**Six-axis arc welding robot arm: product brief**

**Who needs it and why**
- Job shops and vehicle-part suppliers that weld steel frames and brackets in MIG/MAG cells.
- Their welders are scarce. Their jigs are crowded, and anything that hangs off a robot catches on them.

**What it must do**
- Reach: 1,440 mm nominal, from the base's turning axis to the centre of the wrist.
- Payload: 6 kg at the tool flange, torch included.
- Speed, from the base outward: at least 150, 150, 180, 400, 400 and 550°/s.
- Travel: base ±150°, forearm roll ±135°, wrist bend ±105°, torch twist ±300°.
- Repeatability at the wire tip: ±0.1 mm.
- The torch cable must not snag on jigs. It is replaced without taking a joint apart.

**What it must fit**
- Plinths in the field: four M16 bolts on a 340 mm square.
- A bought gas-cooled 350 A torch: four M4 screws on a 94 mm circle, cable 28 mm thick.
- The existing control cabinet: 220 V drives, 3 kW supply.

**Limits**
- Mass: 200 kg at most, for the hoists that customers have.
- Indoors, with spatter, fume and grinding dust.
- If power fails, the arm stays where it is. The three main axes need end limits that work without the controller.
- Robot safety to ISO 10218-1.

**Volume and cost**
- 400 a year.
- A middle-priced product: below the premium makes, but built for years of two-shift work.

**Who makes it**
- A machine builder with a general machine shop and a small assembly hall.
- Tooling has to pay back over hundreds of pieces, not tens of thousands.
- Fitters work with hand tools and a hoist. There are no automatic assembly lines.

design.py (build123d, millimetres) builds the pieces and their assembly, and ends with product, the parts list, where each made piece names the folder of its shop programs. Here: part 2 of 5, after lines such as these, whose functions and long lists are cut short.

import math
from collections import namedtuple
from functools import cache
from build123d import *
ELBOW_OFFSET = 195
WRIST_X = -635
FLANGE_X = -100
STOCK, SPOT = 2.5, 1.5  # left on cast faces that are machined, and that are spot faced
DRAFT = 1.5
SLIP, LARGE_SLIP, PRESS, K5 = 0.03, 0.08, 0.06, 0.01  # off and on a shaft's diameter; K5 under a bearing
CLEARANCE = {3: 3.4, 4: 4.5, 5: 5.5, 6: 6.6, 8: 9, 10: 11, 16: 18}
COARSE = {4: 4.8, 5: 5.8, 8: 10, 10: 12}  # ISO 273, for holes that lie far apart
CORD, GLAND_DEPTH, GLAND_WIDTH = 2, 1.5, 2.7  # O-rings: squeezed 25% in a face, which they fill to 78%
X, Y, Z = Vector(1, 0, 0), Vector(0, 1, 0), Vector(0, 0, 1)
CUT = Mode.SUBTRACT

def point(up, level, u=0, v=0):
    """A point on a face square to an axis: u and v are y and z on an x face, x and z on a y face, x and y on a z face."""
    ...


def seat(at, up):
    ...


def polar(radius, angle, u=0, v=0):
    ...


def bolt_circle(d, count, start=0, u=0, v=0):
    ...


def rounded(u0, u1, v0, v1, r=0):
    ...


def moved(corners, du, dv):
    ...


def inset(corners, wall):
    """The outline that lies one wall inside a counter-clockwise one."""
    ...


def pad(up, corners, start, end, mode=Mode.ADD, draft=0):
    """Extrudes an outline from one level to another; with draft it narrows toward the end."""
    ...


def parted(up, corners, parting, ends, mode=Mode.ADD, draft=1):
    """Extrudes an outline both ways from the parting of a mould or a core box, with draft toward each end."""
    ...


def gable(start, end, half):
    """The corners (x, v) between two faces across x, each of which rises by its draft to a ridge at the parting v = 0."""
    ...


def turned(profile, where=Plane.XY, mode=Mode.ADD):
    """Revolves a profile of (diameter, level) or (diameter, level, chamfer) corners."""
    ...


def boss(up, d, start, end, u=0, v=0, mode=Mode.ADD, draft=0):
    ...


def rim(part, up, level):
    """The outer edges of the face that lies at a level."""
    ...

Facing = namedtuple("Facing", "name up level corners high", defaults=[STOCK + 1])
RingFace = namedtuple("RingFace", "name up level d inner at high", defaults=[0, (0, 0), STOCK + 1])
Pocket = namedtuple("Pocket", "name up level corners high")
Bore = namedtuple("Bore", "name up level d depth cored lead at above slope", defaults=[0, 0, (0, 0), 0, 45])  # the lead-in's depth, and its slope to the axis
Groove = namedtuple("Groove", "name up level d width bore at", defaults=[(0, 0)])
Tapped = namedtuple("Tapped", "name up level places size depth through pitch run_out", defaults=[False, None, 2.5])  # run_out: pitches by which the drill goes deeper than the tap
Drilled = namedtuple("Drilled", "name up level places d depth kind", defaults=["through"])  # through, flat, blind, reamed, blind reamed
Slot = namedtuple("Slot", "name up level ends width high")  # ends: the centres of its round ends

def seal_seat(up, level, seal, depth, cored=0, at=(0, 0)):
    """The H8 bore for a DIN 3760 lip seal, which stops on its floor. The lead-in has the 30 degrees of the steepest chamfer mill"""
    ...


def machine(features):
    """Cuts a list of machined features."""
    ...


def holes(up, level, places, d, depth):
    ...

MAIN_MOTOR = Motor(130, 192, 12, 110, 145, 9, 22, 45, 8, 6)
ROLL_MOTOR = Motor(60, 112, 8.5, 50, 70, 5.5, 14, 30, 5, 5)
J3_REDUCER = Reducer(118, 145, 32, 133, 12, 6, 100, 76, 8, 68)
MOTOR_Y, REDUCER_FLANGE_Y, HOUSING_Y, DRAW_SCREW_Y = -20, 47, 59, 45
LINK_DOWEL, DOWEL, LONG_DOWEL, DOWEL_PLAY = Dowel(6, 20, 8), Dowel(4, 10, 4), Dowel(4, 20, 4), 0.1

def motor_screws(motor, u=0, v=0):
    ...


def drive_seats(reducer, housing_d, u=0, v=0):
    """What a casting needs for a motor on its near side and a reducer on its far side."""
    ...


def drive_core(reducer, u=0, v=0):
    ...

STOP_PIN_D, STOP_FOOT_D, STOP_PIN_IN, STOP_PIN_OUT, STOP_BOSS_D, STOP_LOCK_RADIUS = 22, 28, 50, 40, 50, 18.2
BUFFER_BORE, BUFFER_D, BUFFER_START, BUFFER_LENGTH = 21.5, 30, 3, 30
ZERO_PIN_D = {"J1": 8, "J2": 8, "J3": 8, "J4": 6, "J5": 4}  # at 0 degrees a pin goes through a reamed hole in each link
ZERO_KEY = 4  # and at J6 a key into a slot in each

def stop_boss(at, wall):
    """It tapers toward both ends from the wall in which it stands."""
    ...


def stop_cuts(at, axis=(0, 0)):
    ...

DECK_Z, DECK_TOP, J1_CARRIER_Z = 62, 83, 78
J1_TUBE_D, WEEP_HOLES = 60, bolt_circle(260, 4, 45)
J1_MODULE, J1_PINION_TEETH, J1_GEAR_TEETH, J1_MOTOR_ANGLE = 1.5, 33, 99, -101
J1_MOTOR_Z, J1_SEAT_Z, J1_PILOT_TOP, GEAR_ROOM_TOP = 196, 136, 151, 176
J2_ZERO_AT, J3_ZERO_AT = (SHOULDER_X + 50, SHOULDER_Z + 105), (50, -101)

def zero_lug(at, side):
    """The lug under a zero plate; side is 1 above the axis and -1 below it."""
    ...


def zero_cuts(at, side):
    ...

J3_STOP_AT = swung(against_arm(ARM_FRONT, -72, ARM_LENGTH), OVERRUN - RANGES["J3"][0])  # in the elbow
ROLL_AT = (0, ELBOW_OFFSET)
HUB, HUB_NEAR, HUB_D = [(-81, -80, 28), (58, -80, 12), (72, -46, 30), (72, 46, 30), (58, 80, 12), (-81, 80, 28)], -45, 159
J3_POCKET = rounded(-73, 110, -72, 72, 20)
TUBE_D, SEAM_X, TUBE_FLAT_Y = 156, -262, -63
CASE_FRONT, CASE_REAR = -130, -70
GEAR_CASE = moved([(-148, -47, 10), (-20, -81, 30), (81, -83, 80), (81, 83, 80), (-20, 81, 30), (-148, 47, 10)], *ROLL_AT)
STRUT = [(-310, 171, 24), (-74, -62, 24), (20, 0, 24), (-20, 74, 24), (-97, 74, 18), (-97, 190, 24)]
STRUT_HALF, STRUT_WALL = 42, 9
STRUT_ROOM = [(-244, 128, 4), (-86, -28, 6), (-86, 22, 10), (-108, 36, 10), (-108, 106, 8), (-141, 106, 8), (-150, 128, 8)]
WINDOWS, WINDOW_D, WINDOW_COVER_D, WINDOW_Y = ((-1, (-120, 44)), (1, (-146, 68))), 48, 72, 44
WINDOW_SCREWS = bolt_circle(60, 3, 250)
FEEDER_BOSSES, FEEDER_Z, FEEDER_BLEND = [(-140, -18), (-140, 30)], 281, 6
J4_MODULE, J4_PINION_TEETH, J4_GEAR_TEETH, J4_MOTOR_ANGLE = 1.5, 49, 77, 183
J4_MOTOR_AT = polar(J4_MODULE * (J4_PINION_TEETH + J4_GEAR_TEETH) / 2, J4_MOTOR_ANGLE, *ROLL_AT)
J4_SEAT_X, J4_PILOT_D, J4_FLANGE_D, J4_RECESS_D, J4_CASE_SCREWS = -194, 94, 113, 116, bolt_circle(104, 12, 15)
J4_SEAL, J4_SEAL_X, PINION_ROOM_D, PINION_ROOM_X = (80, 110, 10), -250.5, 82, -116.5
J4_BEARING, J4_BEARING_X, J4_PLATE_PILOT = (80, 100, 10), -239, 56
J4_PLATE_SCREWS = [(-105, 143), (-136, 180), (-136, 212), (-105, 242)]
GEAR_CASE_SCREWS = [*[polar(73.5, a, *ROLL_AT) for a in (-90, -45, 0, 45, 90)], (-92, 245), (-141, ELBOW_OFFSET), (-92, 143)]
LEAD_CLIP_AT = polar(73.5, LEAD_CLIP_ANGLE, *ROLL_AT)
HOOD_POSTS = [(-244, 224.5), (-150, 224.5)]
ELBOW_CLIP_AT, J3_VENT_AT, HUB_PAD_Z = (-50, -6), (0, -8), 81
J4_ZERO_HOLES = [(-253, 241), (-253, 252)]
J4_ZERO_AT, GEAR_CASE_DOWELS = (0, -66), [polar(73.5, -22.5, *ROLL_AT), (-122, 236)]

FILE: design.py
@cache
def elbow_casting():
    """It is parted at y = 0."""
    with BuildPart() as strut:
        parted(Y, STRUT, 0, (-STRUT_HALF, STRUT_HALF))
        fillet(strut.edges().filter_by(lambda e: abs(abs(e.center().Y) - STRUT_HALF) < 0.01), 16)
        pad(Z, gable(SEAM_X + 2, 50, STRUT_HALF + 1), -100, 200, Mode.INTERSECT)
    with BuildPart() as hub:
        parted(Y, HUB, 0, (14, HUB_NEAR))
        fillet(rim(hub.part, Y, HUB_NEAR), 3)
        fillet(rim(hub.part, Y, 14), 8)
        boss(Y, HUB_D, 0, HOUSING_Y + STOCK, draft=1)
    with BuildPart() as case:
        pad(X, GEAR_CASE, CASE_FRONT - 6, CASE_REAR + 6)
        pad(Z, gable(CASE_FRONT - SPOT, CASE_REAR + SPOT, 149), 100, 300, Mode.INTERSECT)
        fillet(case.edges().filter_by(lambda e: e.center().X < CASE_FRONT and abs(e.center().Y) > 0.01), 4)
    with BuildPart() as rib:  # under the gear case
        pad(X, [(-30, 83.5, 0), (-30, 140, 0), (-100, 140, 0), (-48, 116, 24), (-41, 84, 0)], -130, -96)
        pad(Z, gable(-124.5, -101.5, 101), 80, 145, Mode.INTERSECT)
    with BuildPart() as casting:
        boss(X, TUBE_D, SEAM_X - 5, CASE_FRONT + 20, *ROLL_AT)
        for x, y in FEEDER_BOSSES:
            boss(Z, 29, ELBOW_OFFSET + 60, FEEDER_Z + STOCK, x, y, draft=2)
            fillet(casting.edges(Select.NEW), FEEDER_BLEND)
        pad(Z, gable(SEAM_X - STOCK, 0, TUBE_D / 2 + 1), 100, 300, Mode.INTERSECT)
        pad(X, rounded(-100, TUBE_FLAT_Y - STOCK, 100, 300), SEAM_X - 5, CASE_FRONT + 5, CUT)
        pad(Y, rounded(SEAM_X - STOCK, -244.5, 227.5, 260.5, 3), -20, TUBE_FLAT_Y - STOCK, draft=1)  # zero pad of J4
        add([case.part, strut.part, hub.part, rib.part])
        for side, at in WINDOWS:
            boss(Y, WINDOW_COVER_D + 4, 0, side * (WINDOW_Y + STOCK), *at, draft=1)
        for x, y in (ELBOW_CLIP_AT, J3_VENT_AT):
            parted(Y, rounded(x - 9, x + 9, HUB_PAD_Z - 8, HUB_PAD_Z, 1), 0, (y - 9, 4))
        zero_lug(J3_ZERO_AT, -1)
        stop_boss(J3_STOP_AT, 0)
        pad(Y, inset(J3_POCKET, STOCK), HUB_NEAR - 1, MOTOR_Y - STOCK, CUT, DRAFT)
        # cores
        parted(Y, STRUT_ROOM, 0, (STRUT_WALL - STRUT_HALF, STRUT_HALF - STRUT_WALL), CUT)
        drive_core(J3_REDUCER)
        for side, at in WINDOWS:
            boss(Y, WINDOW_D + 2, 0, side * 60, *at, CUT, 1)
        seal, front, way, recess = [d - 2 * STOCK for d in (J4_SEAL[1], J4_BEARING[1], J4_PILOT_D, J4_RECESS_D)]
        turned([(0, SEAM_X - 5), (seal, SEAM_X - 5), (seal, J4_SEAL_X - STOCK), (front, J4_SEAL_X - STOCK), (front, J4_BEARING_X - STOCK), (way, J4_BEARING_X - STOCK), (way, -232), (112, -226),
                (112, J4_SEAT_X - 24), (way, J4_SEAT_X - 18), (way, J4_SEAT_X + STOCK), (recess, J4_SEAT_X + STOCK), (recess, PINION_ROOM_X), (132, PINION_ROOM_X), (132, CASE_REAR + 5), (0, CASE_REAR + 5)],
               seat(point(X, 0, *ROLL_AT), X), CUT)
        boss(X, PINION_ROOM_D, PINION_ROOM_X, CASE_REAR + 5, *J4_MOTOR_AT, CUT)
    return casting.part


ELBOW_CUTS = [
    Pocket("motor pocket", -Y, MOTOR_Y, J3_POCKET, MOTOR_Y - HUB_NEAR + 1),
    *drive_seats(J3_REDUCER, HUB_D),
    *zero_cuts(J3_ZERO_AT, -1),
    *stop_cuts(J3_STOP_AT),
    *[f for side, at in WINDOWS for f in (
        RingFace("window face", Y * side, side * WINDOW_Y, WINDOW_COVER_D + 3, WINDOW_D - 8, at),
        Tapped("window screws", Y * side, side * WINDOW_Y, moved(WINDOW_SCREWS, *at), 4, 7))],
    Pocket("flat beside the J4 motor", -Y, TUBE_FLAT_Y, rounded(SEAM_X - 16, CASE_FRONT - STOCK - 0.5, 134, 274, 11), STOCK + 1),
    Pocket("riser stub", Y, TUBE_D / 2 - 2, rounded(SEAM_X - 14, -170, ELBOW_OFFSET - 20, ELBOW_OFFSET + 20, 11), 3),
    Tapped("motor cover posts", -Y, TUBE_FLAT_Y, HOOD_POSTS, 4, 7.5),
    Tapped("zero gauge holes", -Y, TUBE_FLAT_Y, J4_ZERO_HOLES, 4, 8),
    Facing("gear case face", X, CASE_REAR, rounded(-175, 105, 90, 300, 26), STOCK + 3),
    Bore("flange recess", X, PINION_ROOM_X, J4_RECESS_D, PINION_ROOM_X - J4_SEAT_X, J4_PILOT_D - 2 * STOCK, 0, ROLL_AT),
    Bore("J4 reducer seat", X, J4_SEAT_X, J4_PILOT_D, 24, J4_PILOT_D - 2 * STOCK, 0.5, ROLL_AT),
    Bore("motor plate seat", X, PINION_ROOM_X, J4_PLATE_PILOT, PINION_ROOM_X - CASE_FRONT + 4, 0, 0.3, J4_MOTOR_AT),
    Tapped("J4 reducer screws", X, J4_SEAT_X, moved(J4_CASE_SCREWS, *ROLL_AT), 4, 11),
    Tapped("lead clip screw", X, CASE_REAR, [LEAD_CLIP_AT], 6, 12),
    Tapped("gear case screws", X, CASE_REAR, GEAR_CASE_SCREWS, 4, 10),
    Drilled("gear case dowels", X, CASE_REAR, GEAR_CASE_DOWELS, DOWEL.d, DOWEL.length - DOWEL.out, "blind reamed"),
    RingFace("seam face", -X, SEAM_X, 186, J4_SEAL[1] - 10, ROLL_AT, STOCK + 3),
    Drilled("J4 zeroing pin hole", -X, SEAM_X, moved([J4_ZERO_AT], *ROLL_AT), ZERO_PIN_D["J4"], 10, "blind reamed"),
    seal_seat(-X, SEAM_X, J4_SEAL, J4_SEAL_X - SEAM_X, J4_BEARING[1] - 2 * STOCK, ROLL_AT),
    Bore("bearing seat", -X, J4_SEAL_X, J4_BEARING[1], J4_BEARING_X - J4_SEAL_X, J4_PILOT_D - 2 * STOCK, 0.5, ROLL_AT),
    Bore("bearing shoulder", -X, J4_BEARING_X, J4_PILOT_D + 0.5, 11, J4_PILOT_D - 2 * STOCK, 0, ROLL_AT),
    Pocket("motor plate face", -X, CASE_FRONT, rounded(-162, TUBE_FLAT_Y, 120, 270, 11), STOCK + 1),
    Tapped("motor plate screws", -X, CASE_FRONT, J4_PLATE_SCREWS, 5, 10),
    Drilled("feeder seats", Z, FEEDER_Z + STOCK, FEEDER_BOSSES, 28, STOCK, "flat"),
    Tapped("feeder screws", Z, FEEDER_Z, FEEDER_BOSSES, 8, 15),
]
ELBOW_JIG_CUTS = [Tapped("clip screw", Z, HUB_PAD_Z, [ELBOW_CLIP_AT], 6, 12), Tapped("J3 grease vent", Z, HUB_PAD_Z, [J3_VENT_AT], 10, HUB_PAD_Z - 54, True, 1)]


def make_elbow():
    with BuildPart() as elbow:
        add(elbow_casting())
        machine(ELBOW_CUTS + ELBOW_JIG_CUTS)
    return elbow.part


# ---------------------------------------------------------------- forearm
BEAM = [(-688, -19, 10), (-648, -46, 25), (-612, -48, 60), (-510, -32, 200), (-269, -32, 28), (-271, 71, 8), (-440, 71, 300), (-648, 46, 25), (-688, 19, 10), (-688.5, 0, 100)]
BELT_ROOM = [(-671, -41, 34), (-510, -20, 150), (-283, -20, 16), (-283, 59, 8), (-440, 59, 200), (-671, 32, 34)]
BEAM_INNER, BEAM_SEAT, BELT_FLOOR, COVER_INNER, COVER_FACE = 66, 72, 73.5, 88, 100
GASKET_T, GASKET_SQUEEZE = 1, 0.2
BEAM_FACE = COVER_INNER - GASKET_T + GASKET_SQUEEZE
ROOT_D, ROOT_X, ROOT_SCREW_X, ROOT_BORE = 154, -263, -274, 56
BRIDGE_FRONT, TUNNEL_TOP = -428, 19
GAP = [(-700, -BEAM_INNER, 0), (-555, -BEAM_INNER, 200), (BRIDGE_FRONT, -58, 8), (BRIDGE_FRONT, 44, 8), (-565, BEAM_INNER, 100), (-700, BEAM_INNER, 0)]
TUNNEL_FAR = 38
TUNNEL = [(-60, -90, 0), (67.5, -90, 0), (66, -27, 6), (TUNNEL_FAR + 0.7, -17, 8), (TUNNEL_FAR, TUNNEL_TOP, 10), (-58, TUNNEL_TOP, 14)]
COVER_SCREWS = [(-679, -17), (-682, 0), (-679, 17), (-580, 48), (-517, 55.5), (-445, 63.5), (-355, 65), (-277, 64), (-276, -4), (-355, -26), (-444, -26), (-516, -27), (-578, -36.5)]
ROOT_SCREWS = bolt_circle(68, 8, 22.5)
DRIVER_HOLES, DRIVER_HOLE_D = ROOT_SCREWS[1:3], 13  # for the two screws behind the motor box; plugged in both of its walls
SLEEVE_FRONT, SLEEVE_PILOT, ROOT_DOWEL = -266, 77, (0, -34)
BEAM_PLUGS, BEAM_PLUG_Z = [(-470, -74), (-470, 70)], -33
J5_AT = (WRIST_X, 0)
J5_ZERO_AT = (-46, 8.5)
J5_BODY_D, J5_FLANGE_D, J5_FLANGE_Y, J5_CASE_CIRCLE = 60, 80, 76.5, 71  # reducer and trunnion alike
J5_CASE_SCREWS, TRUNNION_SCREWS = bolt_circle(J5_CASE_CIRCLE, 8, 22.5), bolt_circle(J5_CASE_CIRCLE, 4, 45)
BELT_PITCH, WRIST_MOTOR_Z = 3, 45  # HTD 3M
Belt = namedtuple("Belt", "teeth small large")
J5_BELT, J6_BELT = Belt(246, 24, 30), Belt(204, 16, 64)
MOTOR_PLATE = rounded(-23, 23, -46, 22, 5)
MOTOR_PLATE_SLOTS = [(-12, -36), (12, -36)]
BELT_SLACK, BELT_TAKE_UP = 5.5, 1.5  # a motor slides so far toward the wrist for its belt to pass the flanges, and so far away from it


def pitch_radius(teeth):
    return teeth * BELT_PITCH / (2 * math.pi)


def belt_span(belt):
    """The centre distance at which a stock belt is taut."""
    r1, r2, span = pitch_radius(belt.small), pitch_radius(belt.large), belt.teeth
    for _ in range(8):
        a = math.asin((r2 - r1) / span)
        span = (belt.teeth * BELT_PITCH - r1 * (math.pi - 2 * a) - r2 * (math.pi + 2 * a)) / (2 * math.cos(a))
    return span


J5_MOTOR_AT, J6_MOTOR_AT = [(WRIST_X + math.sqrt(belt_span(b) ** 2 - WRIST_MOTOR_Z ** 2), WRIST_MOTOR_Z) for b in (J5_BELT, J6_BELT)]
WRIST_DRIVES = ((1, J5_MOTOR_AT), (-1, J6_MOTOR_AT))
MOTOR_WINDOW = rounded(-21 - BELT_SLACK, 21 + BELT_TAKE_UP, -21, 21, 5)
PLUG_WINDOW = rounded(-20, 20, -19, 13, 8)  # in the other beam, for fingers to reach the motor's plug
MOTOR_BOX_X, MOTOR_BOX_HALF, MOTOR_BOX_PRINT_D = (-421, -286), 22, 36
# Motor box and belt rooms are one closed room. The leads come in through a stuffing box in the tunnel's far wall, which also grips them
INLET_AT, INLET_Y, INLET_D, INLET_SCREWS, INLET_ROOM = (-366, 1), 49, 20, [(-18, 0), (18, 0)], rounded(-414, -341, -14, 58, 8)
LEAD_SEAL_D, LEAD_SEAL_T, LEAD_SEAL_SQUEEZE, LEAD_HOLES = 25, 6, 1, [(-3.5, -3.5), (4, -4), (-4, 4), (3.5, 3.5)]
POWER_LEAD_D, ENCODER_LEAD_D, LEAD_BEND = 6.5, 5, 21  # a power lead has four cores of 0.75 mm2 and the brake's pair
LEAD_SIZES = (POWER_LEAD_D, ENCODER_LEAD_D, ENCODER_LEAD_D, POWER_LEAD_D)
INLET_PLATE = rounded(-23, 23, -13, 13, 5)


@cache
def motor_box():
    with BuildPart() as box:
        parted(Z, rounded(*MOTOR_BOX_X, -BEAM_INNER, BEAM_INNER, 2), WRIST_MOTOR_Z, (WRIST_MOTOR_Z - MOTOR_BOX_HALF, WRIST_MOTOR_Z + MOTOR_BOX_HALF))
    return box.part


@cache
def forearm_casting():
    """It is parted at z = 0."""
    with BuildPart() as tunnel:
        pad(X, TUNNEL, BRIDGE_FRONT - 12, ROOT_X)
        pad(Z, [(-500, -61, 0), (ROOT_SCREW_X - 0.5, -61, 21), (ROOT_SCREW_X - 0.5, 69, 29), (-500, 69, 0)], -100, 40, Mode.INTERSECT, 1)
    with BuildPart() as root:  # it flares out to the roll tube
        with BuildSketch():
            with BuildLine():
                Polyline((-350, 56), (-352, 0), (ROOT_X + 5, 0), (ROOT_X + 5, ROOT_D / 2), (-274, ROOT_D / 2))
                ThreePointArc((-274, ROOT_D / 2), (-305, 62), (-350, 56))
            make_face()
        revolve(axis=Axis.X)
        pad(Y, gable(-400, ROOT_X + STOCK, ROOT_D / 2 + 1), -100, 100, Mode.INTERSECT)
    with BuildPart() as casting:
        pad(Y, BEAM, -BEAM_FACE - STOCK, BEAM_FACE + STOCK)
        parted(Z, GAP, 0, (-90, 90), CUT, -1)
        fillet([e for e in casting.edges(Select.NEW) if abs((e % 0.5).Z) < 0.95 and abs((e @ 0.5).Z) > 10], 4)
        add(root.part)
        add(tunnel.part, mode=CUT)
        for x, y in BEAM_PLUGS:
            boss(Z, 17, -26, BEAM_PLUG_Z, x, y, draft=5)
        pad(Z, rounded(-300, -284, -85, -61, 3), -22, -40, draft=5)
        # the belt rooms, the motor box and its windows
        add(motor_box(), mode=CUT)
        for side, at in WRIST_DRIVES:
            pad(Y, BELT_ROOM, side * (BEAM_FACE + 5), side * BELT_FLOOR, CUT, 1)
            boss(Y, MOTOR_BOX_PRINT_D, side * 60, side * (BEAM_FACE + 5), *at, CUT)
        pad(Y, moved(PLUG_WINDOW, *J5_MOTOR_AT), -BELT_FLOOR - 1, -60, CUT, DRAFT)
        pad(Y, INLET_ROOM, BELT_FLOOR + 1, INLET_Y + STOCK, CUT, DRAFT)
        boss(X, ROOT_BORE - 2 * STOCK, ROOT_X + 5, ROOT_SCREW_X - STOCK - 0.5, mode=CUT)
    return casting.part


FOREARM_CUTS = [
    *[f for side, motor in WRIST_DRIVES for f in (
        Facing("cover face", Y * side, side * BEAM_FACE, rounded(-712, -245, -75, 98, 26)),
        Pocket("motor plate seat", Y * side, side * BEAM_SEAT, moved(rounded(-23.5 - BELT_SLACK, 23.5 + BELT_TAKE_UP, -47, 22.5, 5), *motor), BEAM_FACE - BEAM_SEAT),
        Pocket("motor window", Y * side, side * (BEAM_INNER - 1), moved(MOTOR_WINDOW, *motor), BEAM_SEAT - BEAM_INNER + 2),
        Tapped("motor plate screws", Y * side, side * BEAM_SEAT, moved(MOTOR_PLATE_SLOTS, *motor), 4, 9),
        Tapped("cover screws", Y * side, side * BEAM_FACE, COVER_SCREWS, 4, 11),
        Bore("flange seat", Y * side, side * BEAM_FACE, J5_FLANGE_D + 1, BEAM_FACE - BEAM_SEAT, 0, 0, J5_AT),
        Bore("J5 pilot", Y * side, side * BEAM_SEAT, J5_BODY_D, BEAM_SEAT - BEAM_INNER + 1, 0, 0.5, J5_AT))],
    Tapped("J5 reducer screws", Y, BEAM_SEAT, moved(J5_CASE_SCREWS, *J5_AT), 4, BEAM_SEAT - BEAM_INNER, True),
    Tapped("trunnion screws", -Y, -BEAM_SEAT, moved(TRUNNION_SCREWS, *J5_AT), 4, BEAM_SEAT - BEAM_INNER, True),
    Drilled("J5 zeroing pin hole", Y, BEAM_FACE, moved([J5_ZERO_AT], *J5_AT), ZERO_PIN_D["J5"], BEAM_FACE - BEAM_INNER, "reamed"),
    Pocket("seat of the lead seal's plate", Y, INLET_Y, moved(inset(INLET_PLATE, -0.5), *INLET_AT), BELT_FLOOR + 1 - INLET_Y),
    Bore("lead seal seat", Y, INLET_Y, LEAD_SEAL_D - 0.5, LEAD_SEAL_T - LEAD_SEAL_SQUEEZE, at=INLET_AT),
    Bore("lead inlet", Y, INLET_Y - LEAD_SEAL_T + LEAD_SEAL_SQUEEZE, INLET_D, 8, at=INLET_AT),
    Tapped("lead seal screws", Y, INLET_Y, moved(INLET_SCREWS, *INLET_AT), 4, INLET_Y - TUNNEL_FAR, True),
    RingFace("root face", X, ROOT_X, ROOT_D + 6, 40, high=STOCK + 3),
    Bore("sleeve seat", X, ROOT_X, SLEEVE_PILOT, ROOT_X - SLEEVE_FRONT, ROOT_BORE - 2 * STOCK, 0.5),
    Bore("cable way", X, SLEEVE_FRONT, ROOT_BORE, 12.5, ROOT_BORE - 2 * STOCK, 0.5),
    Groove("back face for the screws", X, ROOT_SCREW_X - 4, 79, 4, ROOT_BORE),
    Drilled("root screws", X, SLEEVE_FRONT, ROOT_SCREWS, CLEARANCE[5], SLEEVE_FRONT - ROOT_SCREW_X),
    Drilled("dowel hole", X, SLEEVE_FRONT, [ROOT_DOWEL], DOWEL.d + DOWEL_PLAY, SLEEVE_FRONT - ROOT_SCREW_X),
    Drilled("J4 zeroing pin hole", X, ROOT_X, [J4_ZERO_AT], ZERO_PIN_D["J4"], ROOT_X - ROOT_SCREW_X + STOCK, "reamed"),
    Drilled("driver holes", -X, BRIDGE_FRONT, DRIVER_HOLES, DRIVER_HOLE_D, ROOT_SCREW_X - 4 - BRIDGE_FRONT),
]
FOREARM_JIG_CUTS = [Tapped("hose clamp holes", -Z, BEAM_PLUG_Z, BEAM_PLUGS, 5, 7)]


def make_forearm():
    with BuildPart() as forearm:
        add(forearm_casting())
        machine(FOREARM_CUTS + FOREARM_JIG_CUTS)
    return forearm.part


COVER_T, COVER_SKIN, COVER_EDGE, COVER_SCREW_SINK = COVER_FACE - COVER_INNER, 3, 4, 4.5


def cover_cuts(side):
    return [
        Pocket("belt room", Y * -side, side * (COVER_FACE - COVER_SKIN), BELT_ROOM, COVER_T - COVER_SKIN),
        Drilled("screw holes", Y * -side, side * COVER_INNER, COVER_SCREWS, CLEARANCE[4], COVER_T),
        Drilled("screw notches", Y * side, side * COVER_FACE, COVER_SCREWS, 9, COVER_SCREW_SINK, "flat"),
    ] + [Drilled("way for the zeroing pin", -Y, COVER_INNER, moved([J5_ZERO_AT], *J5_AT), ZERO_PIN_D["J5"] + 1, COVER_T)] * (side > 0)


def cover_blank():
    with BuildPart() as blank:
        pad(Y, BEAM, COVER_INNER, COVER_FACE)
        fillet(rim(blank.part, Y, COVER_FACE), COVER_EDGE)
    return blank.part


def make_far_cover():
    with BuildPart() as cover:
        add(cover_blank())
        machine(cover_cuts(1))
    return cover.part


def make_near_cover():
    with BuildPart() as cover:
        mirror(cover_blank(), about=Plane.XZ)
        machine(cover_cuts(-1))
    return cover.part


GASKET_HOLES = [*[(CLEARANCE[4], at) for at in COVER_SCREWS], (ZERO_PIN_D["J5"] + 1, *moved([J5_ZERO_AT], *J5_AT))]


def make_cover_gasket():
    """Squeezed 20% under either cover"""
    with BuildPart() as gasket:
        pad(Z, BEAM, 0, GASKET_T)
        pad(Z, BELT_ROOM, 0, GASKET_T, CUT)
        for d, at in GASKET_HOLES:
            holes(Z, GASKET_T, [at], d, GASKET_T)
    return gasket.part


# ---------------------------------------------------------------- wrist housing
WRIST_D, WRIST_TOP, WRIST_FACE = 126, -50, -92
CHEEK_R, CHEEK_INNER, CHEEK_OUTER = 36.5, 23, 64
RING_SCREWS, LUG_D = bolt_circle(130, 4, 45), 13
RING_PILOT, J6_BEARING, J6_BEARING_X = 114, (70, 100, 13), -76
CLAMP_GAP = 0.3  # left between the pieces that are screwed together round each ring of the J6 bearing, so that they squeeze it
RING_GLAND_X = WRIST_FACE - CLAMP_GAP + GLAND_DEPTH  # an O-ring closes that gap under the wrist ring, which can still shift on it to set the mesh
J6_MODULE, J6_PINION_TEETH, J6_GEAR_TEETH, J6_SHIFT = 1, 15, 75, 0.3
PINION_AT = (-J6_MODULE * (J6_PINION_TEETH + J6_GEAR_TEETH) / 2, 0)
GEAR_ROOM_X, J6_NECK_SEAL, J6_BORE = -61.5, (50, 62, 7), 45
# One shim for each bevel gear sets its mesh. Both are picked by depth gauge from the mounting distances, and neither lies under a pressed piece.
# A wave washer presses each shaft the way that its teeth thrust it, so no shim is needed for end play
SHIM = 0.5  # as drawn
WaveWasher = namedtuple("WaveWasher", "d bore t high newtons")  # at its working height
LARGE_WAVE, SMALL_WAVE = WaveWasher(21.6, 17.8, 0.3, 1.2, 30), WaveWasher(8.8, 7, 0.15, 0.8, 10)
PINION_BEARING, PINION_BEARINGS_X = (10, 22, 6), (-59, -32.5)  # 6900
PINION_STACK_X = PINION_BEARINGS_X[1] + PINION_BEARING[2]
PINION_SHOULDER_X, WHEEL_HUB_X = PINION_STACK_X + LARGE_WAVE.high, PINION_STACK_X + SHIM
MESH_SCREW_X, WRIST_PLUG_X, J5_DOWEL_AT = -84, -68, polar(22, 30)
J5_BEARING, J5_OUTPUT_D, J5_OUTPUT_Y, J5_OUTPUT_SCREWS = (40, 52, 7), 52, 33, bolt_circle(32, 6)
BEVEL_PLUG_D, BEVEL_PLUG_Y, CHEEK_CORES = 44, (-28, -24.5), (37, 58)


@cache
def wrist_casting():
    low = WRIST_FACE - STOCK
    with BuildPart() as cheeks:
        pad(Y, [(low, -CHEEK_R, 0), (CHEEK_R, -CHEEK_R, CHEEK_R), (CHEEK_R, CHEEK_R, CHEEK_R), (low, CHEEK_R, 0)], -CHEEK_OUTER, CHEEK_OUTER)
        boss(X, 136, low, 40, mode=Mode.INTERSECT)
        pad(Z, rounded(WRIST_TOP - 2, 60, -CHEEK_INNER, CHEEK_INNER, 8), -40, 40, CUT)
    with BuildPart() as casting:
        boss(X, WRIST_D + 1, low, WRIST_TOP, draft=DRAFT)
        fillet(rim(casting.part, X, WRIST_TOP), 9)
        for y, z in RING_SCREWS:
            boss(X, LUG_D + 1, low, -72, y, z, draft=3)
        add(cheeks.part)
        turned([(0, low - 1), (RING_PILOT - 2 * STOCK, low - 1), (RING_PILOT - 2 * STOCK - 1, J6_BEARING_X - STOCK), (89, J6_BEARING_X - STOCK), (88, GEAR_ROOM_X - STOCK), (0, GEAR_ROOM_X - STOCK)],
               seat(Vector(), X), CUT)
        boss(Y, CHEEK_CORES[0], -CHEEK_OUTER - 1, 1 - CHEEK_INNER, mode=CUT)
        boss(Y, CHEEK_CORES[1], CHEEK_OUTER + 1, J5_OUTPUT_Y + 3 + STOCK, mode=CUT)
    return casting.part


WRIST_CUTS = [
    RingFace("ring face", -X, WRIST_FACE, 150, RING_PILOT - 12),
    Bore("O-ring step", -X, WRIST_FACE, RING_PILOT + 2 * GLAND_WIDTH, RING_GLAND_X - WRIST_FACE, RING_PILOT - 2 * STOCK - 1),
    Bore("ring seat", -X, RING_GLAND_X, RING_PILOT, J6_BEARING_X - RING_GLAND_X, 86, 0.5),
    Bore("gear room", -X, J6_BEARING_X, 94, GEAR_ROOM_X - J6_BEARING_X),
    seal_seat(-X, GEAR_ROOM_X, J6_NECK_SEAL, J6_NECK_SEAL[2] + 0.5),
    Bore("cable way", -X, GEAR_ROOM_X + J6_NECK_SEAL[2], J6_NECK_SEAL[0] + 2, 9),
    Bore("pinion room", -X, J6_BEARING_X, PINION_BEARING[1] + 1.5, GEAR_ROOM_X - J6_BEARING_X, 0, 0, PINION_AT),
    Bore("pinion bearings", -X, GEAR_ROOM_X, PINION_BEARING[1], PINION_SHOULDER_X - GEAR_ROOM_X, 0, 0.3, PINION_AT),
    Drilled("way for the bevel hub", -X, PINION_SHOULDER_X, [PINION_AT], 19, 6, "flat"),
    Groove("circlip groove, DIN 472", -X, PINION_BEARINGS_X[0], PINION_BEARING[1] + 1, 1.1, PINION_BEARING[1], PINION_AT),
    Tapped("ring screws", -X, WRIST_FACE, RING_SCREWS, 4, 12),
    Bore("J5 bearing seat", -Y, -CHEEK_OUTER, J5_BEARING[1], J5_BEARING[2], CHEEK_CORES[0], 0.5),
    Bore("bevel room", -Y, J5_BEARING[2] - CHEEK_OUTER, 47, BEVEL_PLUG_Y[0] + CHEEK_OUTER - J5_BEARING[2], CHEEK_CORES[0]),
    Bore("plug seat", -Y, BEVEL_PLUG_Y[0], BEVEL_PLUG_D, BEVEL_PLUG_Y[1] - BEVEL_PLUG_Y[0], 0, 0.3),
    Bore("driver way", -Y, BEVEL_PLUG_Y[1], 42, 3),
    Drilled("output screw heads", -Y, CHEEK_INNER, J5_OUTPUT_SCREWS, 9.5, 5, "flat"),
    Bore("reducer room", Y, CHEEK_OUTER, J5_BODY_D + 3, CHEEK_OUTER - J5_OUTPUT_Y - 3),
    Bore("output seat", Y, J5_OUTPUT_Y + 3, J5_OUTPUT_D, 3, 0, 0.5),
    Drilled("output screws", Y, J5_OUTPUT_Y, J5_OUTPUT_SCREWS, CLEARANCE[5], 5),
    Drilled("output dowel", Y, J5_OUTPUT_Y, [J5_DOWEL_AT], DOWEL.d, DOWEL.length - DOWEL.out, "blind reamed"),
    Drilled("J5 zeroing pin hole", Y, CHEEK_OUTER, [J5_ZERO_AT], ZERO_PIN_D["J5"], 8, "blind reamed"),
    Tapped("grease outlet", -Y, -CHEEK_OUTER, [(WRIST_PLUG_X, 0)], 10, 9, True, 1),
    *[Tapped("mesh screw", Y * side, side * CHEEK_OUTER, [(MESH_SCREW_X, 0)], 4, CHEEK_OUTER - RING_PILOT / 2, True) for side in (-1, 1)],
]
WRIST_JIG_CUTS = [Tapped("grease inlet, and way for the bevel wheel's shim, washer and screw", X, CHEEK_R, [PINION_AT], 16, 15, True, 1.5)]


def make_wrist_housing():
    with BuildPart() as wrist:
        add(wrist_casting())
        machine(WRIST_CUTS + WRIST_JIG_CUTS)
    return wrist.part


# ---------------------------------------------------------------- gears
# No reducer follows the J6 gears, so their thin ring is never quenched: it is finish-hobbed in tempered steel, which keeps it round to the hob's 0.02 and bears 750 MPa
# on the flank (600 at rated torque), and then gas nitrided. The solid pinion is case hardened, and its journal ground true to the teeth within 0.02.
# The pair's 0.04 of backlash takes 0.055 of run-out. With the lapped bevels that leaves 4.4 arcmin at the flange, or 0.05 mm each way at the wire
PRESSURE_ANGLE, BACKLASH, J6_BACKLASH, BEVEL_BACKLASH = 20, 0.06, 0.02, 0.01  # off each gear's teeth
Gear = namedtuple("Gear", "module teeth start end shift backlash", defaults=[0, BACKLASH])


def tip_d(gear):
    return gear.module * (gear.teeth + 2 + 2 * gear.shift)


def half_tooth(module, teeth, radius, shift, backlash):
    """Half the angle that an involute tooth takes at a radius."""
    pressure = math.radians(PRESSURE_ANGLE)
    here = math.acos(min(module * teeth / 2 * math.cos(pressure) / radius, 1))
    thick = module * (math.pi / 2 + 2 * shift * math.tan(pressure)) - backlash
    return math.degrees(thick / (module * teeth) + math.tan(pressure) - pressure - math.tan(here) + here)

def cut_teeth(gear):
    """Cuts the gaps; a tooth stands on +x."""
    root, tip = tip_d(gear) / 2 - 2.25 * gear.module, tip_d(gear) / 2 + 0.1
    start = max(root, gear.module * gear.teeth / 2 * math.cos(math.radians(PRESSURE_ANGLE)))
    flank = [(r, half_tooth(gear.module, gear.teeth, r, gear.shift, gear.backlash)) for r in (root, start, (start + tip) / 2, tip)]
    left, right = [[Vector(*polar(r, 180 / gear.teeth + side * (180 / gear.teeth - a)), gear.start) for r, a in flank] for side in (1, -1)]
    edges = [Edge.make_three_point_arc(*left[1:]), Edge.make_three_point_arc(*right[1:]), Edge.make_line(left[0], right[0]),
             *Wire.make_polygon([left[3], left[3] * 1.02 - Z * (0.02 * gear.start), right[3] * 1.02 - Z * (0.02 * gear.start), right[3]], close=False).edges()]
    if start > root:
        edges += [Edge.make_line(*left[:2]), Edge.make_line(*right[:2])]
    gap = extrude(Face(Wire(edges)), amount=gear.end - gear.start, dir=Z, mode=Mode.PRIVATE)
    with PolarLocations(0, gear.teeth):
        add(gap, mode=CUT)


def in_mesh(wheel, pinion, line):
    """How far a pinion is turned to meet the teeth of its wheel; line is its direction from the wheel."""
    return line + 180 + (180 + line * wheel.teeth) / pinion.teeth


Keyway = namedtuple("Keyway", "width to")  # DIN 6885


def cut_keyway(keyway, start, end):
    pad(Z, rounded(0, keyway.to, -keyway.width / 2, keyway.width / 2), start, end, CUT)


J1_WHEEL, J1_PINION = Gear(J1_MODULE, J1_GEAR_TEETH, 154, 170), Gear(J1_MODULE, J1_PINION_TEETH, 153, 171)
J1_INPUT_D, J1_INPUT_BORE, J1_INPUT_TOP, J1_WEB_TOP, J1_GEAR_SCREWS = 90, 64, 156, 162, bolt_circle(77, 6)
J1_GEAR_BLANK = [(J1_INPUT_BORE, J1_INPUT_TOP), (J1_INPUT_D, J1_INPUT_TOP), (J1_INPUT_D, J1_WHEEL.start, 0.5), (tip_d(J1_WHEEL), J1_WHEEL.start, 0.5),
                 (tip_d(J1_WHEEL), J1_WHEEL.end, 0.5), (92, J1_WHEEL.end), (92, J1_WEB_TOP), (J1_INPUT_BORE, J1_WEB_TOP)]
J1_GEAR_CUTS = [Drilled("screw holes", Z, J1_WEB_TOP, J1_GEAR_SCREWS, CLEARANCE[5], J1_WEB_TOP - J1_INPUT_TOP)]


def make_j1_centre_gear():
    with BuildPart() as gear:
        turned(J1_GEAR_BLANK)
        cut_teeth(J1_WHEEL)
        machine(J1_GEAR_CUTS)
    return gear.part


J1_HUB_D, J1_HUB_TOP, J1_SET_SCREW_Z, MAIN_KEYWAY = 36, J1_MOTOR_Z - MAIN_MOTOR.shoulder, 180, Keyway(6, 13.8)
J1_PINION_BLANK = [(MAIN_MOTOR.shaft, J1_PINION.start, 0.5), (tip_d(J1_PINION), J1_PINION.start, 0.5), (tip_d(J1_PINION), J1_PINION.end, 0.5),
                   (J1_HUB_D, J1_PINION.end), (J1_HUB_D, J1_HUB_TOP, 0.5), (MAIN_MOTOR.shaft, J1_HUB_TOP, 0.5)]
J1_PINION_CUTS = [Tapped("set screw", Y, J1_HUB_D / 2, [(0, J1_SET_SCREW_Z)], 5, (J1_HUB_D - MAIN_MOTOR.shaft) / 2, True)]


def make_j1_pinion():
    with BuildPart() as pinion:
        turned(J1_PINION_BLANK)
        cut_teeth(J1_PINION)
        cut_keyway(MAIN_KEYWAY, J1_PINION.start, J1_HUB_TOP)
        machine(J1_PINION_CUTS)
    return pinion.part


J4_WHEEL, J4_PINION = Gear(J4_MODULE, J4_GEAR_TEETH, -113, -101), Gear(J4_MODULE, J4_PINION_TEETH, -114, -100)
J4_BORE, J4_INPUT_D, J4_INPUT_X, J4_WEB_X, J4_GEAR_SCREWS = 56, 74, -142.5, -105, bolt_circle(66, 6)
J4_GEAR_BLANK = [(J4_BORE, J4_INPUT_X), (J4_INPUT_D, J4_INPUT_X), (J4_INPUT_D, J4_INPUT_X - 2, 0.3), (82, J4_INPUT_X - 2, 0.5), (82, J4_WHEEL.start),
                 (tip_d(J4_WHEEL), J4_WHEEL.start, 0.5), (tip_d(J4_WHEEL), J4_WHEEL.end, 0.5), (76, J4_WHEEL.end), (76, J4_WEB_X), (J4_BORE, J4_WEB_X, 0.5)]
J4_GEAR_CUTS = [Drilled("screw holes", Z, J4_WEB_X, J4_GEAR_SCREWS, CLEARANCE[4], J4_WEB_X - J4_INPUT_X)]


def make_j4_gear():
    with BuildPart() as gear:
        turned(J4_GEAR_BLANK)
        cut_teeth(J4_WHEEL)
        machine(J4_GEAR_CUTS)
    return gear.part


J4_MOTOR_X, ROLL_KEYWAY = -138, Keyway(5, 9.3)
J4_HUB_X = J4_MOTOR_X + ROLL_MOTOR.shoulder
J4_PINION_BLANK = [(ROLL_MOTOR.shaft, J4_HUB_X, 0.3), (26, J4_HUB_X, 0.5), (26, J4_PINION.start), (tip_d(J4_PINION), J4_PINION.start, 0.5),
                   (tip_d(J4_PINION), J4_PINION.end, 0.5), (ROLL_MOTOR.shaft, J4_PINION.end, 0.3)]


def make_j4_pinion():
    with BuildPart() as pinion:
        turned(J4_PINION_BLANK)
        cut_teeth(J4_PINION)
        cut_keyway(ROLL_KEYWAY, J4_HUB_X, J4_PINION.end)
    return pinion.part


J6_WHEEL = Gear(J6_MODULE, J6_GEAR_TEETH, J6_BEARING_X, -63, -J6_SHIFT, J6_BACKLASH)
J6_PINION = Gear(J6_MODULE, J6_PINION_TEETH, -74.5, -62.5, J6_SHIFT, J6_BACKLASH)
J6_FRONT_X, FLANGE_PILOT, FLANGE_SCREWS = J6_BEARING_X - J6_BEARING[2], 49, bolt_circle(58, 6)
J6_GEAR_FRONT, FLANGE_PILOT_X, FLANGE_DOWEL = J6_FRONT_X + CLAMP_GAP, J6_FRONT_X + 3, polar(30, 15)
J6_LAND_END = -56  # every seal land ends in a cone of 15 to 22 degrees, which lifts the lip on
J6_GEAR_BLANK = [(J6_BORE, FLANGE_PILOT_X), (FLANGE_PILOT, FLANGE_PILOT_X), (FLANGE_PILOT, J6_GEAR_FRONT, 0.3), (J6_BEARING[0] + K5, J6_GEAR_FRONT, 0.5),
                 (J6_BEARING[0] + K5, J6_WHEEL.start), (tip_d(J6_WHEEL), J6_WHEEL.start, 0.3), (tip_d(J6_WHEEL), J6_WHEEL.end, 0.3),
                 (J6_NECK_SEAL[0], J6_WHEEL.end), (J6_NECK_SEAL[0], J6_LAND_END), (J6_NECK_SEAL[0] - 2.5, J6_LAND_END + 4), (J6_BORE, J6_LAND_END + 4, 0.8)]
J6_GEAR_CUTS = [Tapped("tool flange screws", -Z, J6_GEAR_FRONT, FLANGE_SCREWS, 4, 11), Drilled("dowel hole", -Z, J6_GEAR_FRONT, [FLANGE_DOWEL], LONG_DOWEL.d + DOWEL_PLAY, 6, "blind")]


def make_j6_hollow_gear():
    with BuildPart() as gear:
        turned(J6_GEAR_BLANK)
        cut_teeth(J6_WHEEL)
        machine(J6_GEAR_CUTS)
    return gear.part


Key = namedtuple("Key", "width length floor at")  # DIN 6885 A: its keyway's floor from the shaft's axis, and its middle along it
WHEEL_KEY, WHEEL_KEYWAY, WHEEL_WASHER_X = Key(3, 10, 3.2, -17.5), Keyway(3, 6.4), -11
PINION_SHAFT_END = WHEEL_WASHER_X - 0.5
J6_PINION_BLANK = [(0, J6_PINION.start), (tip_d(J6_PINION), J6_PINION.start, 0.3), (tip_d(J6_PINION), J6_PINION.end, 0.3), (13, J6_PINION.end),
                   (13, PINION_BEARINGS_X[0]), (PINION_BEARING[0] + K5, PINION_BEARINGS_X[0]), (PINION_BEARING[0] + K5, PINION_SHAFT_END, 0.5), (0, PINION_SHAFT_END)]


def key_seat(key):
    reach = (key.length - key.width) / 2
    return Slot("keyway", X, key.floor, [(0, key.at - reach), (0, key.at + reach)], key.width, key.width)


J6_PINION_CUTS = [key_seat(WHEEL_KEY), Tapped("end screw", Z, PINION_SHAFT_END, [(0, 0)], 4, 8)]


def make_j6_pinion_shaft():
    with BuildPart() as shaft:
        turned(J6_PINION_BLANK)
        cut_teeth(J6_PINION)
        machine(J6_PINION_CUTS)
    return shaft.part


# ---------------------------------------------------------------- turned pieces
J1_TUBE_BORE, J1_LAND_END, J1_TUBE_TOP = 52, 208, 215
J1_TUBE = [(J1_TUBE_BORE, DECK_Z, 1), (J1_TUBE_D + PRESS, DECK_Z, 1), (J1_TUBE_D + PRESS, J1_CARRIER_Z), (64, J1_CARRIER_Z), (64, J1_CARRIER_Z + 3),
           (J1_TUBE_D - SLIP, J1_CARRIER_Z + 3), (J1_TUBE_D - SLIP, J1_LAND_END), (J1_TUBE_D - 4, J1_TUBE_TOP), (J1_TUBE_BORE, J1_TUBE_TOP, 1)]


def make_j1_guard_tube():
    with BuildPart() as tube:
        turned(J1_TUBE)
    return tube.part


# The J4 guard tube is pressed into the sleeve and turns with it. Its far end runs in a lip seal in the gear case cover, on a hardened and ground land
CASE_COVER_X, J4_TUBE_SEAL, J4_TUBE_SEAL_X = CASE_REAR + 8, (52, 68, 8), CASE_REAR - 4
J4_TUBE_BORE, J4_SLEEVE_BORE, J4_TUBE_PRESS, J4_COLLAR_D = 48, 54, 0.04, 57
J4_TUBE_SEAT, J4_TUBE_LAND = (SLEEVE_FRONT + 2, -224), (-90, -75)
J4_TUBE = [(J4_TUBE_BORE, SLEEVE_FRONT, 1), (J4_COLLAR_D, SLEEVE_FRONT, 0.3), (J4_COLLAR_D, J4_TUBE_SEAT[0]), *[(J4_SLEEVE_BORE + J4_TUBE_PRESS, x) for x in J4_TUBE_SEAT],
           (J4_TUBE_SEAL[0] + 0.5, J4_TUBE_SEAT[1] + 3), (J4_TUBE_SEAL[0] + 0.5, J4_TUBE_LAND[0] - 1), *[(J4_TUBE_SEAL[0] - SLIP, x) for x in J4_TUBE_LAND],
           (J4_TUBE_SEAL[0] - 2.5, CASE_REAR - 1), (J4_TUBE_BORE, CASE_REAR - 1, 0.3)]


def make_j4_guard_tube():
    with BuildPart() as tube:
        turned(J4_TUBE)
    return tube.part


J4_OUTPUT_X, J4_LAND = -202, (ROOT_X + 4, J4_BEARING_X - J4_BEARING[2] - 1)
J4_SLEEVE = [(J4_SLEEVE_BORE, J4_TUBE_SEAT[0], 0.3), (J4_COLLAR_D + 0.5, J4_TUBE_SEAT[0]), (J4_COLLAR_D + 0.5, SLEEVE_FRONT), (SLEEVE_PILOT - SLIP, SLEEVE_FRONT, 0.3), (SLEEVE_PILOT - SLIP, ROOT_X),
             *[(J4_SEAL[0] - SLIP, x) for x in J4_LAND], (J4_BEARING[0] + K5, J4_BEARING_X - J4_BEARING[2]),
             (J4_BEARING[0] + K5, J4_BEARING_X), (86, J4_BEARING_X), (86, J4_OUTPUT_X - 6), (J4_BEARING[0] - SLIP, J4_OUTPUT_X - 6), (J4_BEARING[0] - SLIP, J4_OUTPUT_X, 0.5),
             (J4_SLEEVE_BORE, J4_OUTPUT_X, 1)]
J4_SLEEVE_CUTS = [Drilled("forearm screws", Z, J4_OUTPUT_X, ROOT_SCREWS, CLEARANCE[5], J4_OUTPUT_X - SLEEVE_FRONT),
                  *[Drilled("dowel hole", up, face, [ROOT_DOWEL], DOWEL.d, DOWEL.length - DOWEL.out, "blind reamed") for up, face in ((Z, J4_OUTPUT_X), (-Z, SLEEVE_FRONT))]]


def make_j4_sleeve():
    with BuildPart() as sleeve:
        turned(J4_SLEEVE)
        machine(J4_SLEEVE_CUTS)
    return sleeve.part


TRUNNION_BEARING, TRUNNION_BEARING_Y, TRUNNION_TIP = (8, 19, 6), -80, J5_BEARING[2] - CHEEK_OUTER  # 698, sealed
TRUNNION_SHOULDER_Y = TRUNNION_BEARING_Y - SHIM
TRUNNION = [(16, TRUNNION_SHOULDER_Y - 1.5), (26, TRUNNION_SHOULDER_Y - 1.5, 0.5), (26, -J5_FLANGE_Y), (J5_FLANGE_D, -J5_FLANGE_Y, 0.5), (J5_FLANGE_D, -BEAM_SEAT),
            (J5_BODY_D - SLIP, -BEAM_SEAT), (J5_BODY_D - SLIP, -66.5, 0.5), (43, -66.5), (43, -CHEEK_OUTER), (J5_BEARING[0] + K5, -CHEEK_OUTER), (J5_BEARING[0] + K5, TRUNNION_TIP, 0.5),
            (35, TRUNNION_TIP), (35, -65.5), (TRUNNION_BEARING[1], -65.5, 0.3), (TRUNNION_BEARING[1], TRUNNION_SHOULDER_Y), (16, TRUNNION_SHOULDER_Y)]
TRUNNION_CUTS = [Drilled("screw holes", -Z, -J5_FLANGE_Y, TRUNNION_SCREWS, CLEARANCE[4], J5_FLANGE_Y - BEAM_SEAT)]


def make_trunnion():
    with BuildPart() as trunnion:
        turned(TRUNNION)
        machine(TRUNNION_CUTS)
    return trunnion.part


BEVEL_SHAFT_D, BEVEL_COLLAR_Y = TRUNNION_BEARING[0], (TRUNNION_BEARING_Y + TRUNNION_BEARING[2], -72)
# The 684 is pressed onto the shaft on the bench, passes the bevel wheel's teeth with it, and slides into the plug. At J6's peak torque it carries 170 N, of the 225 that it bears
PLUG_BEARING, PLUG_BEARING_Y, PLUG_RING_D = (4, 9, 4), -25.5, 5.6
PULLEY_Y, PULLEY_HUB, PULLEY_KEY, PULLEY_KEYWAY, PULLEY_WASHER_Y = 77, 6, Key(2, 10, 2.8, -86), Keyway(2, 5), -92.5
BEVEL_SHAFT_END, BEVEL_SHAFT_TIP, PIN_D, PINION_PIN_Y = PULLEY_WASHER_Y + 0.5, PLUG_BEARING_Y + PLUG_BEARING[2], 3, -68.5
BEVEL_SHAFT = [(0, BEVEL_SHAFT_END), (BEVEL_SHAFT_D + K5 / 2, BEVEL_SHAFT_END, 0.5), (BEVEL_SHAFT_D + K5 / 2, BEVEL_COLLAR_Y[0]), (11, BEVEL_COLLAR_Y[0]), (11, BEVEL_COLLAR_Y[1]),
               (BEVEL_SHAFT_D, BEVEL_COLLAR_Y[1]), (BEVEL_SHAFT_D, PLUG_BEARING_Y - 1, 0.5), (PLUG_RING_D, PLUG_BEARING_Y - 1), (PLUG_RING_D, PLUG_BEARING_Y),
               (PLUG_BEARING[0] + K5 / 2, PLUG_BEARING_Y), (PLUG_BEARING[0] + K5 / 2, BEVEL_SHAFT_TIP, 0.3), (0, BEVEL_SHAFT_TIP)]
BEVEL_SHAFT_CUTS = [key_seat(PULLEY_KEY), Drilled("pin hole", X, BEVEL_SHAFT_D / 2, [(0, PINION_PIN_Y)], PIN_D, BEVEL_SHAFT_D), Tapped("end screw", -Z, BEVEL_SHAFT_END, [(0, 0)], 4, 8)]


def make_bevel_shaft():
    with BuildPart() as shaft:
        turned(BEVEL_SHAFT)
        machine(BEVEL_SHAFT_CUTS)
    return shaft.part


PLUG_SEAT_Y, PLUG_RELIEF_D = BEVEL_SHAFT_TIP + SMALL_WAVE.high, 7.5
BEVEL_PLUG = [(34, BEVEL_PLUG_Y[0]), (BEVEL_PLUG_D + PRESS, BEVEL_PLUG_Y[0]), (BEVEL_PLUG_D + PRESS, BEVEL_PLUG_Y[1], 0.3), (41, BEVEL_PLUG_Y[1]), (41, -CHEEK_INNER), (20, -CHEEK_INNER),
              (20, PLUG_SEAT_Y + 2, 1), (0, PLUG_SEAT_Y + 2), (0, PLUG_SEAT_Y + 0.5), (PLUG_RELIEF_D, PLUG_SEAT_Y + 0.5), (PLUG_RELIEF_D, PLUG_SEAT_Y), (PLUG_BEARING[1], PLUG_SEAT_Y),
              (PLUG_BEARING[1], PLUG_BEARING_Y, 0.5), (29, PLUG_BEARING_Y)]  # closed toward the torch cable, and dished for the bevel wheel


def make_bevel_plug():
    with BuildPart() as plug:
        turned(BEVEL_PLUG)
    return plug.part


SPACER_X = PINION_BEARINGS_X[0] + PINION_BEARING[2], PINION_BEARINGS_X[1]
SPACER = [(PINION_BEARING[0] + 0.2, SPACER_X[0], 0.5), (13.5, SPACER_X[0]), (13.5, SPACER_X[0] + 2), (PINION_BEARING[1] - 1, SPACER_X[0] + 2, 0.5), (PINION_BEARING[1] - 1, SPACER_X[1] - 2, 0.5),
          (13.5, SPACER_X[1] - 2), (13.5, SPACER_X[1]), (PINION_BEARING[0] + 0.2, SPACER_X[1], 0.5)]  # between the inner rings; its belly keeps it in line until the shaft is in


def make_bearing_spacer():
    with BuildPart() as spacer:
        turned(SPACER)
    return spacer.part


STOP_PIN = [(0, -STOP_PIN_IN), (STOP_FOOT_D - 0.05, -STOP_PIN_IN, 1), (STOP_FOOT_D - 0.05, 0), (STOP_PIN_D + 2, 0), (STOP_PIN_D + 2, BUFFER_START), (STOP_PIN_D, BUFFER_START),
            (STOP_PIN_D, STOP_PIN_OUT, 1), (0, STOP_PIN_OUT)]  # left soft
STOP_PIN_CUTS = [Tapped("puller thread", Z, STOP_PIN_OUT, [(0, 0)], 8, 12)]


def make_stop_pin():
    with BuildPart() as pin:
        turned(STOP_PIN)
        machine(STOP_PIN_CUTS)
    return pin.part


FLANGE_D, FLANGE_SCREW_X, ADAPTER_SCREWS = 80, -95.5, bolt_circle(63, 6, 30)
TOOL_FLANGE = [(J6_BORE, FLANGE_X, 0.5), (FLANGE_D, FLANGE_X, 1), (FLANGE_D, J6_FRONT_X - 2.5), (FLANGE_D - 2, J6_FRONT_X), (FLANGE_PILOT - SLIP, J6_FRONT_X),
               (FLANGE_PILOT - SLIP, FLANGE_PILOT_X - 0.5, 0.3), (J6_BORE, FLANGE_PILOT_X - 0.5)]
TOOL_FLANGE_CUTS = [
    Drilled("counterbores", -Z, FLANGE_X, FLANGE_SCREWS, 8, FLANGE_SCREW_X - FLANGE_X, "flat"),
    Drilled("screw holes", -Z, FLANGE_SCREW_X, FLANGE_SCREWS, CLEARANCE[4], J6_FRONT_X - FLANGE_SCREW_X),
    Tapped("tool screws", -Z, FLANGE_X, ADAPTER_SCREWS, 5, J6_FRONT_X - FLANGE_X, True),
    Drilled("dowel hole", -Z, FLANGE_X, [FLANGE_DOWEL], LONG_DOWEL.d, J6_FRONT_X - FLANGE_X, "reamed"),
]


def make_tool_flange():
    with BuildPart() as flange:
        turned(TOOL_FLANGE)
        machine(TOOL_FLANGE_CUTS)
    return flange.part


# The adapter is the torch's insulating flange: no screw or dowel reaches from the torch's side to the robot's
ADAPTER_D, ADAPTER_X, ADAPTER_BORE, ADAPTER_SCREW_X, TORCH_SCREWS, TORCH_DOWEL = 104, -110, 40, -105, bolt_circle(94, 4, 45), polar(46, 20)
ADAPTER = [(ADAPTER_BORE, ADAPTER_X, 0.5), (ADAPTER_D, ADAPTER_X, 0.5), (ADAPTER_D, FLANGE_X, 0.5), (J6_BORE - SLIP, FLANGE_X), (J6_BORE - SLIP, FLANGE_X + 2, 0.3), (ADAPTER_BORE, FLANGE_X + 2)]
ADAPTER_CUTS = [
    Drilled("counterbores", -Z, ADAPTER_X, ADAPTER_SCREWS, 10, ADAPTER_SCREW_X - ADAPTER_X, "flat"),
    Drilled("screw holes", -Z, ADAPTER_SCREW_X, ADAPTER_SCREWS, CLEARANCE[5], FLANGE_X - ADAPTER_SCREW_X),
    Tapped("torch screws", -Z, ADAPTER_X, TORCH_SCREWS, 4, FLANGE_X - ADAPTER_X, True),
    Drilled("torch dowel", -Z, ADAPTER_X, [TORCH_DOWEL], DOWEL.d, DOWEL.length - DOWEL.out, "blind reamed"),
    Drilled("flange dowel", Z, FLANGE_X, [FLANGE_DOWEL], LONG_DOWEL.d + DOWEL_PLAY, LONG_DOWEL.out + 0.5, "blind"),
    Slot("J6 zeroing slot", Z, FLANGE_X - ZERO_KEY, [(ADAPTER_D / 2 - 4, 0), (ADAPTER_D / 2 + 1, 0)], ZERO_KEY, ZERO_KEY + 1),
]


def make_torch_adapter():
    with BuildPart() as adapter:
        turned(ADAPTER)
        machine(ADAPTER_CUTS)
    return adapter.part


# ---------------------------------------------------------------- pieces milled from plate
RING_FACE, RING_SHOULDER, RING_BACK, RING_SEAL = -99, WRIST_FACE - CLAMP_GAP, J6_BEARING_X - CLAMP_GAP, (FLANGE_D, 95, 8)
MESH_TRAVEL = 0.3  # two opposed set screws shift the ring, and the hollow gear in it, until the spur pair has no more than its backlash
WRIST_RING_CUTS = [
    Bore("bearing seat", X, RING_BACK, J6_BEARING[1], RING_BACK - J6_FRONT_X, 0, 0.5),
    Bore("shoulder between bearing and seal", X, J6_FRONT_X, RING_SEAL[1] - 5, J6_FRONT_X - RING_FACE + 0.5),
    seal_seat(-X, RING_FACE, RING_SEAL, RING_SEAL[2] + 0.5, RING_SEAL[1] - 5),
    Drilled("screw holes", X, RING_SHOULDER, RING_SCREWS, COARSE[4], RING_SHOULDER - RING_FACE),
    Slot("J6 zeroing slot", -X, RING_FACE + 2.5, [(ADAPTER_D / 2 + 1, 0), (WRIST_D / 2 + 1, 0)], ZERO_KEY, 3.5),
]


def ring_outline():
    with BuildSketch() as lobed:
        Circle(WRIST_D / 2)
        with Locations(*RING_SCREWS):
            Circle(LUG_D / 2)
        fillet(lobed.vertices().filter_by(lambda v: abs(math.hypot(v.X, v.Y) - WRIST_D / 2) < 0.01 and abs(v.Y) > 1), 5)
    return seat(X * RING_FACE, X) * lobed.sketch.face()


def make_wrist_ring():
    with BuildPart() as ring:
        extrude(ring_outline(), amount=RING_SHOULDER - RING_FACE, dir=X)
        boss(X, RING_PILOT - MESH_TRAVEL, RING_SHOULDER, RING_BACK)
        machine(WRIST_RING_CUTS)
    return ring.part


CASE_SCREW_X, J4_PLUGS = CASE_COVER_X - 4.5, [polar(50, a, *ROLL_AT) for a in (-70, 70)]
PINION_CAP = (80, 8)  # the J4 pinion comes out through its bore when the motor is changed
SEAL_BOSS_D, SEAL_BOSS_X = 84, J4_TUBE_SEAL_X - J4_TUBE_SEAL[2]
CASE_COVER_CUTS = [
    Bore("pinion cap seat", X, CASE_COVER_X, PINION_CAP[0], CASE_COVER_X - CASE_REAR + 0.5, 0, 0.5, J4_MOTOR_AT),
    Bore("cable bush seat", X, CASE_COVER_X, ROOT_BORE, CASE_COVER_X - J4_TUBE_SEAL_X + 0.5, 0, 0.5, ROLL_AT),
    seal_seat(-X, SEAL_BOSS_X, J4_TUBE_SEAL, J4_TUBE_SEAL[2], at=ROLL_AT),
    Drilled("dowel holes", -X, CASE_REAR, GEAR_CASE_DOWELS, DOWEL.d + DOWEL_PLAY, CASE_COVER_X - CASE_REAR),
    Drilled("counterbores", X, CASE_COVER_X, GEAR_CASE_SCREWS, 8, CASE_COVER_X - CASE_SCREW_X, "flat"),
    Drilled("screw holes", -X, CASE_REAR, GEAR_CASE_SCREWS, CLEARANCE[4], CASE_SCREW_X - CASE_REAR),
    Drilled("lead clip screw", X, CASE_COVER_X, [LEAD_CLIP_AT], CLEARANCE[6], CASE_COVER_X - CASE_REAR),
    Tapped("grease plugs", X, CASE_COVER_X, J4_PLUGS, 10, CASE_COVER_X - CASE_REAR, True, 1),
]


def make_gear_case_cover():
    with BuildPart() as cover:
        pad(X, GEAR_CASE, CASE_REAR, CASE_COVER_X)
        boss(X, SEAL_BOSS_D, CASE_REAR, SEAL_BOSS_X, *ROLL_AT)
        machine(CASE_COVER_CUTS)
    return cover.part


J4_PLATE = [(-64, 137, 3), (-64, 248, 3), (-112, 248, 8), (-143, 224, 12), (-143, 166, 12), (-112, 137, 8)]
J4_PILOT_X, J4_PILOT_LEAD = CASE_FRONT + 3, 1
J4_PLATE_CUTS = [
    Bore("motor spigot", X, J4_PILOT_X, ROLL_MOTOR.spigot, J4_PILOT_X - J4_MOTOR_X + 0.5, 0, 0.3, J4_MOTOR_AT),
    Tapped("motor screws", X, CASE_FRONT, motor_screws(ROLL_MOTOR, *J4_MOTOR_AT), 5, CASE_FRONT - J4_MOTOR_X, True),
    Drilled("screw holes", X, CASE_FRONT, J4_PLATE_SCREWS, CLEARANCE[5], CASE_FRONT - J4_MOTOR_X),
]


def make_j4_motor_plate():
    with BuildPart() as plate:
        pad(X, J4_PLATE, J4_MOTOR_X, CASE_FRONT)
        boss(X, J4_PLATE_PILOT - SLIP, CASE_FRONT, J4_PILOT_X, *J4_MOTOR_AT)
        fillet(rim(plate.part, X, J4_PILOT_X), J4_PILOT_LEAD)
        machine(J4_PLATE_CUTS)
    return plate.part
